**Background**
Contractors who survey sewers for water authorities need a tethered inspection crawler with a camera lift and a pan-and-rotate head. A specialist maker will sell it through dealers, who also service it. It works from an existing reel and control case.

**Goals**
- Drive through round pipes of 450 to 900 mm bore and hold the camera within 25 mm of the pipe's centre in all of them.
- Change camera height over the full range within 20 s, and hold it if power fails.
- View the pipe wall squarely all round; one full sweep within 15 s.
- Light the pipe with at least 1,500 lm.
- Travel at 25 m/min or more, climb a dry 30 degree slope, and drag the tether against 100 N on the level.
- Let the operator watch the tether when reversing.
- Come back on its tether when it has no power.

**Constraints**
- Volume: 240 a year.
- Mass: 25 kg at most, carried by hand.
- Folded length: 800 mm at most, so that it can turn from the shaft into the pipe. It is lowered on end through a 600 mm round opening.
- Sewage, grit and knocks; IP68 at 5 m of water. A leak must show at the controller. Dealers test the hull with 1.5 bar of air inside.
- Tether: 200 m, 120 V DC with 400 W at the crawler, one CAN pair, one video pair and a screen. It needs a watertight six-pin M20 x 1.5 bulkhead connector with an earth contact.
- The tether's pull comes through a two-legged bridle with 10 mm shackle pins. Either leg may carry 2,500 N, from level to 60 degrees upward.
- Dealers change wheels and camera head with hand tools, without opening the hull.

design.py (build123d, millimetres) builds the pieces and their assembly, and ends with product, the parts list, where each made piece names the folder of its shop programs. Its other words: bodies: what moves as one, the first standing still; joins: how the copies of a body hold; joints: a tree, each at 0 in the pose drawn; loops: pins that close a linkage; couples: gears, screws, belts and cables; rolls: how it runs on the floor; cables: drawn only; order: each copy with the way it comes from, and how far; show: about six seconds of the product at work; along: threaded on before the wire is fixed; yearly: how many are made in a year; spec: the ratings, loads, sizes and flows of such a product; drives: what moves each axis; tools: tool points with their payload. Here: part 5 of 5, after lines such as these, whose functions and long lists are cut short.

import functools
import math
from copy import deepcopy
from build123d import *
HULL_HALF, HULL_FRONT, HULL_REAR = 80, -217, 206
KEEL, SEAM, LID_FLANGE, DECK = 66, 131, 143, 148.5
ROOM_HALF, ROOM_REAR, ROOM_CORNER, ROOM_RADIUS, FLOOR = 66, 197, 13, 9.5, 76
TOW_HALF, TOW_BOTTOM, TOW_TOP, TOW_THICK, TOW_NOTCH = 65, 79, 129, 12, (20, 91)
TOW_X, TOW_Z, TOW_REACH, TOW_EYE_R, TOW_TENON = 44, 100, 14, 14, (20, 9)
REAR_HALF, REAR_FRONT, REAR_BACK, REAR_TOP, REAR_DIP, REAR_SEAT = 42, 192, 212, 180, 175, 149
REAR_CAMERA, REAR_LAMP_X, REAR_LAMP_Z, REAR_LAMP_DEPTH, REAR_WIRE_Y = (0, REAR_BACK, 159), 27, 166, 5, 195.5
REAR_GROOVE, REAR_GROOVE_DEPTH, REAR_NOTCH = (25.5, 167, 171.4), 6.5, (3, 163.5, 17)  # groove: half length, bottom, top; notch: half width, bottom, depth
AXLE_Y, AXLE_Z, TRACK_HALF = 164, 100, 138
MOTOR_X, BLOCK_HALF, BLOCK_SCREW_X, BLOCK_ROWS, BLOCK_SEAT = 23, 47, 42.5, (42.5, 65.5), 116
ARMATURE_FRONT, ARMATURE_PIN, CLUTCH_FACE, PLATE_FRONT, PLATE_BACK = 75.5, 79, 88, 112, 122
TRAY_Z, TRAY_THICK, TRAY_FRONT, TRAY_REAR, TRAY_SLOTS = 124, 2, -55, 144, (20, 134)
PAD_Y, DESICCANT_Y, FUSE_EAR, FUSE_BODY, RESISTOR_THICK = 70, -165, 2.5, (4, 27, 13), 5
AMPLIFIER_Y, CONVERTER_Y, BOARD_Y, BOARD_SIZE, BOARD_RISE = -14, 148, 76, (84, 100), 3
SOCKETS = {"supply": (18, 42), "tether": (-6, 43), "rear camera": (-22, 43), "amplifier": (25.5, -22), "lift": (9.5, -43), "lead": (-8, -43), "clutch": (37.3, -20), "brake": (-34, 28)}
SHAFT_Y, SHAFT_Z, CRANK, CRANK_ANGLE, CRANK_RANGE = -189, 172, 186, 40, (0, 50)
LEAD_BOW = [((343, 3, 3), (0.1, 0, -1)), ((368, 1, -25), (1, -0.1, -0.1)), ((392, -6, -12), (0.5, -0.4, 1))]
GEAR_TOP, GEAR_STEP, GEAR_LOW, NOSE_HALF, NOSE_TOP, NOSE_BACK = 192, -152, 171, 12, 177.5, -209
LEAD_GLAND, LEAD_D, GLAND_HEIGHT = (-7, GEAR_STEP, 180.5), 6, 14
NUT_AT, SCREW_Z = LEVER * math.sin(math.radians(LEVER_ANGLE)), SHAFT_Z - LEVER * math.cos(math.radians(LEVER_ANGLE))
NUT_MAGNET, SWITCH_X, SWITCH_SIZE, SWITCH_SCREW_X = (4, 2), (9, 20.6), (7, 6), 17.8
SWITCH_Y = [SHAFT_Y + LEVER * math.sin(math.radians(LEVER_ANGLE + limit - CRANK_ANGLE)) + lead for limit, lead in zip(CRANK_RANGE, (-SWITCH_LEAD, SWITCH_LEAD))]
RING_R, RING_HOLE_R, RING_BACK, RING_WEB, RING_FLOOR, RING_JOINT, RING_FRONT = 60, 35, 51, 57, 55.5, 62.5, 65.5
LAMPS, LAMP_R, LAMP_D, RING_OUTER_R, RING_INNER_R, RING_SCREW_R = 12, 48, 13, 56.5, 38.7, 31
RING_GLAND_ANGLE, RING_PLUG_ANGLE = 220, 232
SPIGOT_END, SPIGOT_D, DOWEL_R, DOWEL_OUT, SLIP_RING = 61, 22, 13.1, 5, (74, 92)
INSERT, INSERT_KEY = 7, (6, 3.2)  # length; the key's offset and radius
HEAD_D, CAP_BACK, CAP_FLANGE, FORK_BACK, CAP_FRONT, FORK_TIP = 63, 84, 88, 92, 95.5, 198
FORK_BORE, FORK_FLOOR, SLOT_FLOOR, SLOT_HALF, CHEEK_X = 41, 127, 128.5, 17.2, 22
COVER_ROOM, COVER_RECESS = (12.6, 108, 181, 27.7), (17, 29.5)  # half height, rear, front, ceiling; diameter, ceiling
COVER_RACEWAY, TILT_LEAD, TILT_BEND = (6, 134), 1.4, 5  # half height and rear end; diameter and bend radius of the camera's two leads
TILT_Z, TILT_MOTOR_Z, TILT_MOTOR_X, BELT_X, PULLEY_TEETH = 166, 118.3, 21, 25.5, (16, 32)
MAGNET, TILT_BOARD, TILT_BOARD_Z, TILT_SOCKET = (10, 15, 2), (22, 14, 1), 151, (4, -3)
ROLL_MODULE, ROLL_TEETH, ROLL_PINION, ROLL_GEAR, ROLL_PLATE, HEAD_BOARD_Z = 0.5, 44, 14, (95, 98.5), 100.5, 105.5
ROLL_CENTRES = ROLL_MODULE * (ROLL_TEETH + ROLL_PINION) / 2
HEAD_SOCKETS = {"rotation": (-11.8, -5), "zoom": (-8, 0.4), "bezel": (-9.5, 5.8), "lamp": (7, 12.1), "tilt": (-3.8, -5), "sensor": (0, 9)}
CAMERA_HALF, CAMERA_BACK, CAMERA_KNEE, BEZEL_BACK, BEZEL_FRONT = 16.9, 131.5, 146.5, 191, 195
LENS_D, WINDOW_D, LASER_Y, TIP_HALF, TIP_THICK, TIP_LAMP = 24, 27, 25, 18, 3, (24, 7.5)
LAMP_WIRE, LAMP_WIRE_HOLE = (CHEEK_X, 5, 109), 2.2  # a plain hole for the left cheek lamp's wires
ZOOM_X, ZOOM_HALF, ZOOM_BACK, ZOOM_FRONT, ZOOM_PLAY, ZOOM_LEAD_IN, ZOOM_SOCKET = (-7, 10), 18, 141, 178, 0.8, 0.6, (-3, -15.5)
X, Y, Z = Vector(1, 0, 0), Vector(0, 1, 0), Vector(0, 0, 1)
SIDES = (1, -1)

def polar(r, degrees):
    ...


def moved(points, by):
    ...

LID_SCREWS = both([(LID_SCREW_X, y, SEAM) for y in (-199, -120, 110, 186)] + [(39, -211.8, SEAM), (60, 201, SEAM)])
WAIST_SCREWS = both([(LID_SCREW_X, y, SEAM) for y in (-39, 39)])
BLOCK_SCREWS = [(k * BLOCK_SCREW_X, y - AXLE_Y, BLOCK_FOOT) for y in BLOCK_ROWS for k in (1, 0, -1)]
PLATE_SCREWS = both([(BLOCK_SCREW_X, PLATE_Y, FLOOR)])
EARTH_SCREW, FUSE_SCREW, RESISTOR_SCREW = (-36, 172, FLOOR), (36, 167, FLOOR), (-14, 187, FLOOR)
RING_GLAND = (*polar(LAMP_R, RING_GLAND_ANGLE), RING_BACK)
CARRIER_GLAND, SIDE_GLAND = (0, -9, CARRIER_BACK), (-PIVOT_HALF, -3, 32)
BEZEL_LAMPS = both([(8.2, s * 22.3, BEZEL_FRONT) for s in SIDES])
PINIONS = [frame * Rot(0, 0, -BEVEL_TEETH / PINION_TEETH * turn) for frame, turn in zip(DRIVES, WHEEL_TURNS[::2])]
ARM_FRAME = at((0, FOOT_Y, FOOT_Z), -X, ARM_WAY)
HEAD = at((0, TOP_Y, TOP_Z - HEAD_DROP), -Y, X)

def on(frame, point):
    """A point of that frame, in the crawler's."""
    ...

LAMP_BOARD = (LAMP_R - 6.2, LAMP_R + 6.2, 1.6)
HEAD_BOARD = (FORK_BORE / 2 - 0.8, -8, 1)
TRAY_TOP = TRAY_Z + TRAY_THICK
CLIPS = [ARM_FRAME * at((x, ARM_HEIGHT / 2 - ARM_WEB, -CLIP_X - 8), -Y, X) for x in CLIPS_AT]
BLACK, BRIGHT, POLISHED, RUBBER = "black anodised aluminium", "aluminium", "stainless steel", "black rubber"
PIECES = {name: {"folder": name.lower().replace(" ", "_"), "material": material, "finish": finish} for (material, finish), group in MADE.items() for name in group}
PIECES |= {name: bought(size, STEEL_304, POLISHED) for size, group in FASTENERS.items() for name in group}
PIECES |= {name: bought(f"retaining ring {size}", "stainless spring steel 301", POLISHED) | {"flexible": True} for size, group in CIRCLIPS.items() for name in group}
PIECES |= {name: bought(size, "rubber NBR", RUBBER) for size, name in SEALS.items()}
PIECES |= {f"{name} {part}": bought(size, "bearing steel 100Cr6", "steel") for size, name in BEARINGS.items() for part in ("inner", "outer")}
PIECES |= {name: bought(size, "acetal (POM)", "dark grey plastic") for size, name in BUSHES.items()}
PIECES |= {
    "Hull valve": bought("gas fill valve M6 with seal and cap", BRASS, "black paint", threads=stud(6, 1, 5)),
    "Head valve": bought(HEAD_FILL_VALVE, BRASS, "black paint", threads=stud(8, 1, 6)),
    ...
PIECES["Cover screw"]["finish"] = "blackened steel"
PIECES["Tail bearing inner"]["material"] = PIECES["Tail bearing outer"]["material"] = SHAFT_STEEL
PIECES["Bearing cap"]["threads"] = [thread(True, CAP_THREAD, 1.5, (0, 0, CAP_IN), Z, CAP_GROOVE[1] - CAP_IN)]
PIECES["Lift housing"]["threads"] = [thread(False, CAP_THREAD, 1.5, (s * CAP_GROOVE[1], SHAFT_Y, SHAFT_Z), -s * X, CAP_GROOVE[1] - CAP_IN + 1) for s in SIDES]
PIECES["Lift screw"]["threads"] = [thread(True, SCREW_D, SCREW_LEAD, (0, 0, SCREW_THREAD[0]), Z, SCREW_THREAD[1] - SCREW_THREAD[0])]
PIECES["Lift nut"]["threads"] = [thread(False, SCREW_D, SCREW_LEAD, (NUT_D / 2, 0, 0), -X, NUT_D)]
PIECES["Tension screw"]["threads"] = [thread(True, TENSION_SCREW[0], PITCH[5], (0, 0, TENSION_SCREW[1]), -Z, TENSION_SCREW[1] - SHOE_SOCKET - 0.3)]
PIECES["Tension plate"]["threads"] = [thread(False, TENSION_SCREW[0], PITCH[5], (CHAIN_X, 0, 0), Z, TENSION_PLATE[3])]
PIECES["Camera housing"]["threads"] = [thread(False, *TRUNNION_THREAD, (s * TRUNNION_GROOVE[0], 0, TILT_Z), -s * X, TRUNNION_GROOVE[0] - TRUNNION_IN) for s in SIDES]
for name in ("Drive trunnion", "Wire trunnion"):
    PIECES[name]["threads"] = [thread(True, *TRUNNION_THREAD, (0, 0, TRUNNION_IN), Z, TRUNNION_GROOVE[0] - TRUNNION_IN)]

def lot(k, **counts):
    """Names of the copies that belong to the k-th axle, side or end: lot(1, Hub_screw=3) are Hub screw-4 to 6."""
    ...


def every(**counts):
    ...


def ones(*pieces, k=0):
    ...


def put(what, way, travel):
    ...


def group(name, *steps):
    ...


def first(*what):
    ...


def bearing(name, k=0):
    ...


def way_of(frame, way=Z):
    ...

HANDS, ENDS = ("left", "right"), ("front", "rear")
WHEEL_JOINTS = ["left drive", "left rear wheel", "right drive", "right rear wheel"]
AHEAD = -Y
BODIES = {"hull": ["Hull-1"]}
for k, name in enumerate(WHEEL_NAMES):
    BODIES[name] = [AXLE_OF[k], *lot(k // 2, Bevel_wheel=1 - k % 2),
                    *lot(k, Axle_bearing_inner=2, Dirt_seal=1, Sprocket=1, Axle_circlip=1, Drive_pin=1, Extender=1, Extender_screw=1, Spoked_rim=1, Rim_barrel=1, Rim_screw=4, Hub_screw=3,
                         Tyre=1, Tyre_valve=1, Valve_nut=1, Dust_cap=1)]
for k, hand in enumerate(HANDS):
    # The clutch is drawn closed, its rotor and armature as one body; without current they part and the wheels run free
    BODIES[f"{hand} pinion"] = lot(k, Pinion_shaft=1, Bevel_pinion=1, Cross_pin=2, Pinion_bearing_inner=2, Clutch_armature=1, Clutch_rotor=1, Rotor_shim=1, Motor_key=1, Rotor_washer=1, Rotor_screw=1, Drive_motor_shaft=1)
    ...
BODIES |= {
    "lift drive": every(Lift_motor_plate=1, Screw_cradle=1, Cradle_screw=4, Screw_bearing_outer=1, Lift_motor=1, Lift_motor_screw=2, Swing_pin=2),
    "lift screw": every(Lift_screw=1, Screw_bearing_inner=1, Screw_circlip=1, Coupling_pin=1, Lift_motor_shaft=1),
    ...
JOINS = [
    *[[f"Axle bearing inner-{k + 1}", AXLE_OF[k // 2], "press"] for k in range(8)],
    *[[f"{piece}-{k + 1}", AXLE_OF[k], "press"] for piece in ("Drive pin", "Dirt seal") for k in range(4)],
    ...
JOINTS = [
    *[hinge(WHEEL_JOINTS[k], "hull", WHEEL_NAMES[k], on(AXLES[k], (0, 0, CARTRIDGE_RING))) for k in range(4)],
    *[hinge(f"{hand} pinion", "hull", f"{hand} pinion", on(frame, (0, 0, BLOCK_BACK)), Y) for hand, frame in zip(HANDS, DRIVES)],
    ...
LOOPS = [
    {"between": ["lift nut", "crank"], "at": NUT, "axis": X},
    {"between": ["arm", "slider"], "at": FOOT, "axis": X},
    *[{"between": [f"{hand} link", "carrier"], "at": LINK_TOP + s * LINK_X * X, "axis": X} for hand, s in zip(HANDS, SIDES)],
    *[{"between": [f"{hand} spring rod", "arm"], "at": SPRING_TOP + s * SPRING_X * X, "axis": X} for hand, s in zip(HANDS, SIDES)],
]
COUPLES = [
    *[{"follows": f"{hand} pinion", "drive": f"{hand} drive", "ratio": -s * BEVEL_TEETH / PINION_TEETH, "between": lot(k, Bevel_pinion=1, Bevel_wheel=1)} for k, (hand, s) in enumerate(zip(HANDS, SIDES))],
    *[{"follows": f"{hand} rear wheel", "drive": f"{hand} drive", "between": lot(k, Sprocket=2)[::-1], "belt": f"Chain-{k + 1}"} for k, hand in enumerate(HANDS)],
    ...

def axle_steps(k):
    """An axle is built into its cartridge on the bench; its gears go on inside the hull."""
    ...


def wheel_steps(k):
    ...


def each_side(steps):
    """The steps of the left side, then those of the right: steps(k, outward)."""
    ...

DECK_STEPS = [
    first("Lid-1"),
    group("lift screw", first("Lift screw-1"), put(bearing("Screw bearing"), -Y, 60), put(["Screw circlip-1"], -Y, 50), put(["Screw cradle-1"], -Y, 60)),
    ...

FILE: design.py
# The head's leads hang out of the fork's bore and are plugged into its board before the cap is pushed home.
HEAD_STEPS = [
    first("Fork-1"), put(every(Cheek_lamp=2), AHEAD, 8), put(every(Lamp_plate=2), AHEAD, 6), put(every(Lamp_plate_screw=8), AHEAD, 8),
    group("bezel", first("Bezel-1"), put(every(Window=1, Bezel_lamp=4, Laser=2), -AHEAD, 12)),
    group("tilt motor", first("Tilt plate-1"), put(lot(1, Head_motor=1, Head_motor_shaft=1), -X, 8), put(lot(1, Head_motor_screw=2), X, 5)),
    group("roll motor", first("Roll plate-1"), put(every(Head_motor=1, Head_motor_shaft=1), AHEAD, 8), put(every(Head_motor_screw=2), -AHEAD, 5), put(["Roll pinion-1"], -AHEAD, 5)),
    group("roll bearing", first("Fork cap-1"), put(["Rotary seal-1"], AHEAD, 12), put(bearing("Head bearing"), AHEAD, 10),
          group("spindle", first("Spindle-1"), put(["Thrust washer-1"], AHEAD, 22)), put(["@spindle"], -AHEAD, 22),
          *[put([name], AHEAD, 10) for name in ones("Roll lining", "Roll gear", "Roll disc spring", "Roll circlip", "Angle magnet")],
          put(every(Slip_ring=1, Slip_ring_rotor=1), -AHEAD, 48), put(["Head plug-1"], -AHEAD, 10), put(["Spindle O-ring-1"], -AHEAD, 15), put(["Fork O-ring-1"], AHEAD, 10),
          put(every(Plate_spacer=3), AHEAD, 8), put(["@roll motor"], AHEAD, 12), put(every(Head_board_spacer=3), AHEAD, 8), put(["Head board-1"], AHEAD, 25), put(every(Post_screw=3), AHEAD, 20)),
    put(["Camera housing-1"], AHEAD, 75),
    *each_side(lambda k, out: [put(lot(k, Trunnion_O_ring=1), out, 6), put(bearing("Tilt bearing", k), out, 5),
                               group(f"trunnion {k + 1}", first(("Drive trunnion-1", "Wire trunnion-1")[k]), put(lot(k, Pilot_O_ring=1), -out, 6)), put([f"@trunnion {k + 1}"], out, 14)]),
    # The camera's housing now hangs in the fork, empty and open. Both leads are threaded out through the wire trunnion, contacts first, and only then is it filled and closed.
    put(["Zoom block-1"], AHEAD, 65), put(every(Zoom_screw=2), Z, 20), put(["Bezel gasket-1"], AHEAD, 15), put(["@bezel"], AHEAD, 22), put(every(Bezel_screw=4), AHEAD, 15),
    put(["Angle magnet-2", "Tilt board-1"], -X, 16), put(every(Tilt_board_screw=2), -X, 6), put(["@tilt motor"], X, 30), put(every(Tilt_plate_screw=2), X, 6),
    *[put([name], X, 8) for name in ones("Motor pulley", "Tilt lining", "Tilt pulley", "Tilt disc spring", "Tilt circlip")],
    {"put": ["Tilt belt-1"], "in_place": "wound"},  # slipped over both pulleys and tightened by the motor's plate
    put(["@roll bearing"], -AHEAD, 40), put(every(Fork_cap_screw=4), -AHEAD, 10),
    *each_side(lambda k, out: [put(lot(k, Cheek_seal=1), out, 10), put(lot(k, Cheek_cover=1), out, 10), put(lot(k, Cover_screw=6), out, 12)]), put(["Head valve-1", "Valve cap-1"], Z, 10),
]
ORDER = [
    first("Hull-1"),
    *[step for k in range(4) for step in axle_steps(k)],
    put([*every(Chain_slipper=2, Gap_pad=2), *lot(1, Drive_dowel=2)], Z, 60), put(every(Slipper_screw=4), Z, 60), {"put": every(Chain=2), "in_place": "opened"},
    # The rear bearing is pressed onto its shaft first. A stepped sleeve on collar and outer ring then presses both into the block, with the anvil under both rings of the front bearing.
    *[group(f"pinion shaft {k + 1}", first(*lot(k, Pinion_shaft=1)), put(bearing("Pinion bearing", 2 * k + 1), -Y, 60)) for k in range(2)],
    group("pinions", first("Pinion block-1"), *each_side(lambda k, out: [
        put(bearing("Pinion bearing", 2 * k), -Y, 10), put([f"@pinion shaft {k + 1}"], Y, 60), put(lot(k, Bevel_pinion=1), -Y, 20),
        put(lot(k, Clutch_armature=1), Y, 15), put(lot(k, Cross_pin=2), -way_of(PINIONS[k], X), 20)])),
    {"put": ["@pinions"], "path": [12 * Y, 60 * Z]}, put(every(Drive_dowel=2), Z, 50),
    group("motors", first("Motor plate-1"), *each_side(lambda k, out: [
        put(lot(k, Drive_motor=1, Drive_motor_shaft=1), Y, 35), put(lot(k, Motor_screw=4), -Y, 20), put(lot(k, Rotor_shim=1), -Y, 30), put(lot(k, Motor_key=1), -out, 5),
        put(lot(k, Clutch_field=1, Clutch_rotor=1), -Y, 30), put(lot(k, Clutch_screw=2), -Y, 40), put(lot(k, Rotor_washer=1), -Y, 8), put(lot(k, Rotor_screw=1), -Y, 16)])),
    put(["@motors"], Z, 60), put(every(Block_screw=len(BLOCK_SCREWS + PLATE_SCREWS)), Z, 55),
    *each_side(lambda k, out: [group(f"tensioner {k + 1}", first(*lot(k, Tension_plate=1)), put(lot(k, Tension_screw=1), Z, 12), put(lot(k, Tension_nut=1), Z, 22), put(lot(k, Chain_shoe=1), -Z, 8), put(lot(k, Shoe_pin=1), out, 14)),
                               put([f"@tensioner {k + 1}"], Z, 25)]), put(every(Anchor_screw=4), Z, 20),
    put(ones("Converter", "Fuse holder", "Brake resistor", "Desiccant", "Earth terminal"), Z, 60), put(every(Converter_screw=4, Fuse_holder_screw=1, Resistor_screw=1, Earth_screw=1), Z, 50),
    group("tow yoke", first("Tow yoke-1"), put(every(Tow_eye=2), Y, 12)),
    put(["Tail connector-1"], Y, 20), put(["@tow yoke"], Y, 30), put(every(Tow_screw=4), Y, 25), put(every(Tray_post=2), Z, 60),
    group("electronics", first("Tray-1"), put(every(Tray_nut=12), -Z, 5), put(every(Amplifier=2, Board_spacer=4), Z, 10), put(every(Amplifier_screw=8), Z, 15), put(["Main board-1"], Z, 10), put(every(Board_screw=4), Z, 10)),
    put(["@electronics"], Z, 15), put(every(Tray_screw=2, Tray_front_screw=2), Z, 60), put(["Lid seal-1"], Z, 5),
    # The lid's three leads are plugged into the main board as it is lowered.
    group("deck", *DECK_STEPS), put(["@deck"], Z, 20), put(every(Waist_screw=len(WAIST_SCREWS), Hull_valve=1), Z, 30),
    *[put([f"Lid screw-{k + 1}" for k, (_, y, _) in enumerate(LID_SCREWS) if (y < NOSE_BACK) == at_bow], Z, 30) for at_bow in (False, True)],
    *each_side(lambda k, out: [put(lot(k, Side_block=1), out, 10), put(lot(k, Side_block_screw=2), out, 45), put(lot(k, Side_cover=1), out, 5), put(lot(k, Side_cover_screw=4), out, 10),
                               put(lot(k, Handle_plate=1, Handle_bail=1), Z, 10), put(lot(k, Handle_screw=4), Z, 10)]),
    group("head", *HEAD_STEPS), put(["@head"], AHEAD, 25), put(["Collar half-1"], Z, 20), put(["Collar half-2"], -Z, 20), put(["Collar screw-1"], Z, 28), put(["Collar screw-2"], -Z, 28),
    *[step for k in range(4) for step in wheel_steps(k)],
]


def cable(d, *through, finish=RUBBER):
    return {"d": d, "finish": finish, "through": [[body, Vector(point), Vector(way).normalized()] for body, point, way in through]}


def run(body, frame, *through):
    """Points of a cable and its way at each, given in a frame."""
    return [(body, on(frame, point), way_of(frame, way)) for point, way in through]


def in_hull(d, *through, finish=RUBBER):
    return cable(d, *run("hull", Location(), *through), finish=finish)


def in_fork(d, *through):
    return cable(d, *run("fork", HEAD, *through))


def in_camera(d, *through):
    return cable(d, *run("camera", HEAD, *through))


def main_socket(name, side=1):
    x, y = SOCKETS[name]
    return Vector(side * x, BOARD_Y + y, BOARD_TOP + 3.5)


def head_socket(name, side=1):
    x, y = HEAD_SOCKETS[name]
    return Vector(side * x, y, HEAD_BOARD_Z + HEAD_BOARD[2] + 3.5)


def plugged(socket, way):
    """A lead's last two points: it comes along way and turns down into an upright socket."""
    return (socket - 8 * way + 5 * Z, way), (socket, way - 2 * Z)


def twin(lead, apart):
    """A red and a black wire side by side along that lead."""
    return [lead | {"finish": finish, "through": [[body, point + apart * s / 2, way] for body, point, way in lead["through"]]} for s, finish in zip(SIDES, ("red plastic", RUBBER))]


def through_tilt(socket, side, *inside):
    """A six-core lead from the head board into the camera. It lies loose, with a bow of slack under the cover, so that the tilt twists its whole length."""
    y, outer, inner = side * (TILT_LEAD / 2 + 0.05), TILT_LEAD / 2 + 0.4 - COVER_RECESS[1], LEAD_FORK.X
    return cable(TILT_LEAD, *run("fork", HEAD, (head_socket(socket), Z), ((-18, y, 118.5), (-1, 0, 0.6)), ((-25.3, y + 3, 134), (-0.1, 0, 1)), ((outer, y, 150), Z), ((outer, y, TILT_Z - TILT_BEND), Z), ((outer + TILT_BEND, y, TILT_Z), X)),
                 *run("camera", HEAD, ((inner - TILT_BEND, y, TILT_Z), X), *inside))


def to_bezel(side, end, apart):
    """Two wires from the end of the bezel's lead, past the zoom block, to a part above or below the lens; they are long enough for the bezel to be laid aside."""
    return twin(in_camera(0.5, (LEAD_FORK, (-0.3, side, 1)), ((-9.6, 13 * side, ZOOM_FRONT + 0.5), (0, side, 0.3)), (end, Z)), apart)


def to_rear_lamp(side, pole):
    """One wire from the back of a rear lamp, along the groove and through the notch, to the rear lead."""
    y, z, x = REAR_BACK - REAR_LAMP_DEPTH - 0.55, sum(REAR_GROOVE[1:]) / 2 + 0.3 + 0.55 * pole, side * 0.6
    return in_hull(1, ((side * (REAR_GROOVE[0] - 1.5), y, z), -side * X), ((side * 4.2, y, z), -side * X), ((x, y - 3.6, z), -Y), ((x, REAR_WIRE_Y + 4.4, z), -Y),
                   ((x, REAR_WIRE_Y + 0.7 - 0.55 * pole, REAR_NOTCH[1] + 2), -Z), ((x, REAR_WIRE_Y - 0.55 * pole, REAR_CAMERA[2] - 7), -Z), finish="red plastic" if pole > 0 else RUBBER)


# Supply: 120 V DC, 3.7 A from the reel, through the 5 A fuse to the converter. The reel's stop button cuts it and with it every drive; the clutches then open, and the crawler can be towed.
# The tether's three pairs carry 120 V, CAN and balanced video; its screen, on the connector's seventh contact, is the earth and the signals' reference.
# Video: the main board clamps and buffers both cameras, switches between them and drives the pair; surge diodes guard the video and CAN pairs.
# 24 V, 16 A: converter -> main board -> both amplifiers; through the board's 4 A fuse it feeds the lift's bridge (0.53 A), both clutch switches (0.33 A each) and the lamp ring's switch (0.6 A).
# Braking: from 26.5 V the main board's chopper leads what the motors give back, 60 W down the steepest slope, into the resistor on the hull's floor, which takes 85 W.
# 12 V, 2 A: main board's regulator -> rear camera and its lamps, and through the camera lead and the slip ring to the head board.
# 6 V, 1 A: head board's regulator -> its bridge for the rotation and tilt motors. 3.3 V: on each board, for controller, CAN, sensors, encoder and lasers.
# Drive motors and their encoders: one lead each from its amplifier, which the main board commands by CAN. Clutches: a lead each to the main board.
# Lift lead, 8 cores: the motor's two, 3.3 V, ground, the encoder's two channels and the two limit switches, whose three-core leads join it behind the motor.
# Camera lead, 10 cores: 12 V, ground, CAN, video and the ring's 24 V, which branches off in the carrier's chamber.
# Head board: both motors, the tilt board, cheek lamps and zoom block, and switches for the bezel's lamps, lasers and window heater. The rotation's sensor sits on it, over the spindle's magnet.
# The inclinometer and the two pressure sensors sit on the boards. The leads that come from the lid have slack, so that it can be lifted and unplugged.
BOARD_TOP, MOTOR_END = TRAY_TOP + BOARD_RISE + 1.6, PLATE_BACK + 157 - AXLE_Y
LEAD_FORK, LIFT_SPLICE = Vector(ZOOM_X[0] - TILT_LEAD / 2 - 0.3, TILT_LEAD / 2, TILT_Z + TILT_BEND), Vector(13, -78, 128.4)
CABLES = [
    in_hull(2, ((3, HULL_REAR - 16, 106), -Y), ((20, 186, 101), (1, 0.3, -0.4)), (Vector(FUSE_SCREW) + (0, FUSE_BODY[1] - 3, FUSE_BODY[2]), -Z), finish="red plastic"),
    in_hull(2, (Vector(FUSE_SCREW) + (0, FUSE_BODY[0] + 3, FUSE_BODY[2]), Z), ((25, 173, 104), -X), ((14, CONVERTER_Y + 24, FLOOR + 19), -Z), finish="red plastic"),
    in_hull(2, ((0, HULL_REAR - 16, 103.5), -Y), ((3, CONVERTER_Y + 24, FLOOR + 19), -Z)),
    in_hull(2, ((0, HULL_REAR - 16, 108), -Y), ((-24, 178, 103), (-1, -0.3, -0.5)), (Vector(EARTH_SCREW) + (0, 3.9, 0.6), -Z), finish="green plastic"),
    in_hull(2.5, ((-3, HULL_REAR - 16, 111), -Y), ((-6, 152, 113), (0, -1, 0.3)), ((-6, 135, 125), (0, -0.2, 1)), *plugged(main_socket("tether"), -Y)),
    in_hull(3.5, ((12, CONVERTER_Y - 24, FLOOR + 19), Z), ((16, 135, 123), Z), (main_socket("supply") + 6 * Y, -Y)),
    *[in_hull(1.6, (Vector(RESISTOR_SCREW) + (-20, 5 * s, RESISTOR_THICK / 2), Z), ((-33 - s, 172, 110), -Y), ((-14 - s, 135, 125), (0, -0.2, 1)), ((-24, 132 + s, 135), (-1, -0.3, 0)),
              ((-31 - s, 121, 135), (-0.3, -1, 0)), (main_socket("brake") + (-1.25 * s, 1, 0), -Y)) for s in SIDES],
    # An amplifier's supply lead leaves its plug straight and loops round to the front terminals, so that the plug can be drawn off
    *[in_hull(3.5, (main_socket("amplifier", s) - 6 * Y, -Y), (main_socket("amplifier", s) - 22 * Y, -Y), ((s * 37.5, 20, 134.3), s * X), ((s * 49.5, 8, 134.3), -Y), ((s * 48, AMPLIFIER_Y - 11, 134.3), -Y),
              ((s * 36, AMPLIFIER_Y - 23.5, 134.3), -s * X), ((s * (MOTOR_X + 10), AMPLIFIER_Y - 23.5, 134.3), -s * X)) for s in SIDES],
    *[in_hull(2, ((s * 22, AMPLIFIER_Y + 27, 136), (0, 1, 0.4)), *plugged(main_socket("amplifier", s) + 14 * Y, Y)) for s in SIDES],
    *[in_hull(3, ((s * 17, AMPLIFIER_Y + 27, 133), Y), ((s * 8, 21, 125), (-0.3 * s, 0.5, -1)), ((s * 4, 40, 117), Y), ((s * 4, MOTOR_END - 15, 118), Y), ((s * 18, MOTOR_END + 9, 119), (s, 0.3, 0)),
              ((s * 29, MOTOR_END + 11, 111), -Z), ((s * 27, MOTOR_END, 102), -Y))
      for s in SIDES],
    *[in_hull(1.6, ((s * 32, TRAY_FRONT - 7, 120), Z), ((s * 37, TRAY_FRONT + 1, 128.3), (0.7 * s, 1, 0)), ((s * 45, -42, 128.3), (0.2 * s, 1, 0)), ((s * 46, 18, 128.3), Y), ((s * 43, 36, 137), (-0.4 * s, 1, 0.4)),
              *plugged(main_socket("clutch", s), Y))
      for s in SIDES],
    cable(2.6, ("lift drive", (8.4, -89.5, SCREW_Z - 7), (0.6, 0, -1)),
          *run("hull", Location(), ((12.2, -83, 128.6), (0.25, 1, -0.15)), (LIFT_SPLICE, Y), ((13, -66, 128.4), (-0.2, 1, 0)), ((1.8, -44, 128.4), Y), ((1.8, 10, 136), Y), *plugged(main_socket("lift"), Y))),
    *[in_hull(1.4, ((SWITCH_SCREW_X - 4, y, DECK - SWITCH_SIZE[1]), -Z), ((16, y + 10, z), Y), ((16, -105, z), Y), ((14.5, -86, 128.8), (-0.2, 1, -0.1)), (LIFT_SPLICE, Y)) for y, z in zip(SWITCH_Y, (131.4, 133))],
    in_hull(2.6, ((0, REAR_BACK - 13, 157), -Y), ((0, REAR_WIRE_Y, 150), -Z), ((0, REAR_WIRE_Y, 131), -Z), ((-14, 189, 119), (-1, -0.3, 0)), ((-36, 174, 119), -Y),
            ((-18, 152, 128), (0.2, -1, 0.2)), *plugged(main_socket("rear camera"), -Y)),
    *[to_rear_lamp(side, pole) for side in SIDES for pole in SIDES],
    in_hull(3, (Vector(LEAD_GLAND) - 6 * Y, -Y), ((-9, -168, 174), -Z), ((-12, -155, 165), Y), ((-12.5, -102, 163), Y), ((-13.1, -87.5, 148), -Z), ((-13, -88, 134), (0, 0.2, -1)), ((-12, -80, 128.4), Y),
            ((-18, -64, 128.4), Y), ((-1.8, -44, 128.4), Y), ((-1.8, 10, 136), Y), *plugged(main_socket("lead"), Y)),
    cable(LEAD_D, ("hull", Vector(LEAD_GLAND) - 6 * Y, Y), ("hull", Vector(LEAD_GLAND) + GLAND_HEIGHT * Y, Y), *run("arm", ARM_FRAME, ((146, -14, 19), (0.75, 0.65, 0.1))),
          *[step for frame in CLIPS for step in run("arm", frame, ((0, 8, 3.7), X))], *run("arm", ARM_FRAME, *LEAD_BOW),
          *run("carrier", HEAD, (Vector(CARRIER_GLAND) - GLAND_HEIGHT * Z, Z), (Vector(CARRIER_GLAND) + 6 * Z, Z))),
    cable(3, *run("carrier", HEAD, (Vector(CARRIER_GLAND) + 6 * Z, Z), ((0, -7.5, 25), Z), ((0, 0, 45), Z), ((0, 0, SPIGOT_END - INSERT - 0.1), Z))),
    cable(3.5, *run("carrier", HEAD, (Vector(SIDE_GLAND) + 14 * X, -X), (Vector(SIDE_GLAND) - 13 * X, -X), ((-46, -15, 24), -Y), (Vector(RING_GLAND) - 13 * Z, Z), ((*RING_GLAND[:2], RING_FLOOR), Z))),
    *twin(cable(0.8, *run("carrier", HEAD, ((*RING_GLAND[:2], RING_FLOOR), Z), ((*polar(LAMP_R, RING_PLUG_ANGLE - 3), RING_FLOOR + LAMP_BOARD[2] + 1.5), (*polar(1, RING_PLUG_ANGLE + 90), 0)))),
          way_of(HEAD, (*polar(1, RING_PLUG_ANGLE), 0))),
    cable(4, *run("carrier", HEAD, ((0, 0, SPIGOT_END + INSERT), Z), ((0, 0, SLIP_RING[0]), Z))),
    *[in_fork(0.8, (head_socket("rotation") + 0.5 * s * X, Z), ((-10 + 0.5 * s, -8, 120), (0.2, -0.3, 1)), ((4.5 * s - 2, -8, FORK_FLOOR - 1.2), (0.6, -1, 0.1)), ((4.5 * s, -ROLL_CENTRES, FORK_FLOOR - 0.8), -Y)) for s in SIDES],
    *[in_fork(0.8, (head_socket("tilt") + 0.5 * s * X, Z), ((-8, 3 * s, TILT_MOTOR_Z - 1), (0.6, s, 0.4)), ((TILT_MOTOR_X - 24.8, 4.5 * s, TILT_MOTOR_Z), X)) for s in SIDES],
    in_fork(1.4, (head_socket("sensor"), Z), ((-8, 7, 120), (-1, -0.6, 0.2)), ((-19, -4, 120), (-1, -0.2, 0.3)), ((-24.5, -4, 130), Z), ((-24.5, -TILT_SOCKET[0], TILT_BOARD_Z + TILT_SOCKET[1] - 2), Z)),
    through_tilt("bezel", 1, (LEAD_FORK, Z)),
    through_tilt("zoom", -1, ((LEAD_FORK.X, -3.3, TILT_Z + 4.3), (0, -0.5, 0.85)), ((-8.3, -9.6, ZOOM_FRONT - 0.6), (0, -0.8, 0.6)), ((*ZOOM_SOCKET, ZOOM_FRONT + 1.6), X)),
    *twin(in_fork(0.6, (head_socket("lamp", -1), Z), ((-19, 4, 119), (-1, 0, 0.7)), ((-25, 7, 135), Z), ((-25.5, 9.5, 166), Z), ((-24, 4, 177.5), (0.3, -1, 0.3)), ((-20.4, 0, 179.4), (0.7, 0, 1)), ((-19.6, 0, 184), Z),
                  ((-19.6, 0, FORK_TIP - 3), Z)), 0.6 * Z),
    *twin(in_fork(0.6, (head_socket("lamp"), Z), ((12, 9, 112), (1, -0.6, 0)), (Vector(LAMP_WIRE) - 1.5 * X, X), ((25, 10.8, 118), Z), ((24.5, 11.6, 166), Z), ((24, 4, 177.5), (-0.3, -1, 0.3)), ((20.4, 0, 179.4), (-0.7, 0, 1)),
                  ((19.6, 0, 184), Z), ((19.6, 0, FORK_TIP - 3), Z)), 0.6 * Z),
    *[wire for x, y, z in moved(BEZEL_LAMPS, -12.6 * Z) for wire in to_bezel(y / abs(y), (x, y, z), 0.5 * Y)],
    *[wire for s in SIDES for wire in to_bezel(s, (0, s * LASER_Y, BEZEL_FRONT - 11.5), 0.5 * Y)],
    *to_bezel(1, (0, 13, BEZEL_BACK), 0.5 * X),
]

product = {
    "name": "Pipe inspection crawler with lift and pan-and-rotate camera",
    "yearly": 240,
    "pieces": PIECES,
    "bodies": BODIES,
    "joins": JOINS,
    "joints": JOINTS,
    "loops": LOOPS,
    "couples": COUPLES,
    "rolls": {"along": AHEAD, "wheels": [[joint, f"Tyre-{k + 1}"] for k, joint in enumerate(WHEEL_JOINTS)]},
    "drives": [
        *[{"joint": f"{hand} drive", "by": lot(k, Drive_motor=1, Drive_motor_shaft=1), "rated": 15, "peak": 24, "speed": 306} for k, hand in enumerate(HANDS)],
        # The bridge's current limit sets the lift's peak, 1160 N on the screw. Weight and the slider's friction ask 11 N m, and 14 to 21 on a gritty rod (friction 0.25 to 0.4).
        {"joint": "lift", "by": ["Lift motor-1", "Lift motor shaft-1"], "rated": 20, "peak": 30, "speed": 4},
        # The head's gearboxes bear 0.2 N m; the slip clutches set the peak and keep them under that. Its seals ask 0.15 N m to rotate and 0.04 to tilt.
        {"joint": "rotation", "by": ["Head motor-1", "Head motor shaft-1"], "rated": 0.5, "peak": 0.6, "speed": 30},
        {"joint": "tilt", "by": ["Head motor-2", "Head motor shaft-2"], "rated": 0.3, "peak": 0.36, "speed": 30},
    ],
    "tools": [{"on": "Bezel-1", "at": on(HEAD, (0, 0, BEZEL_FRONT)), "payload_kg": 0}],  # the lift carries only its own head
    "cables": CABLES,
    "order": ORDER,
    "show": [
        {"move": {"lift": -CRANK_ANGLE}, "seconds": 1.2},
        {"move": {"roll": 400}, "light": True, "seconds": 1.5},
        {"move": {"lift": 0}, "seconds": 1.2},
        {"move": {"tilt": -90}, "seconds": 0.7},
        {"move": {"rotation": 360}, "seconds": 1.8, "steady": True},
        {"move": {"tilt": 0}, "seconds": 0.6},
    ],
    "spec": {"grams": 25000, "volts": 120, "watts": 400, "ip": 68,
             "loads": [*[{"on": "Tow eye-1", "newtons": 2500, "way": Vector(0, *polar(1, up)), "at": [TOW_X, HULL_REAR + TOW_THICK + TOW_REACH, TOW_Z]} for up in (0, 60)],
                       {"in": "Hull-1", "bar": 1.5}]},
}
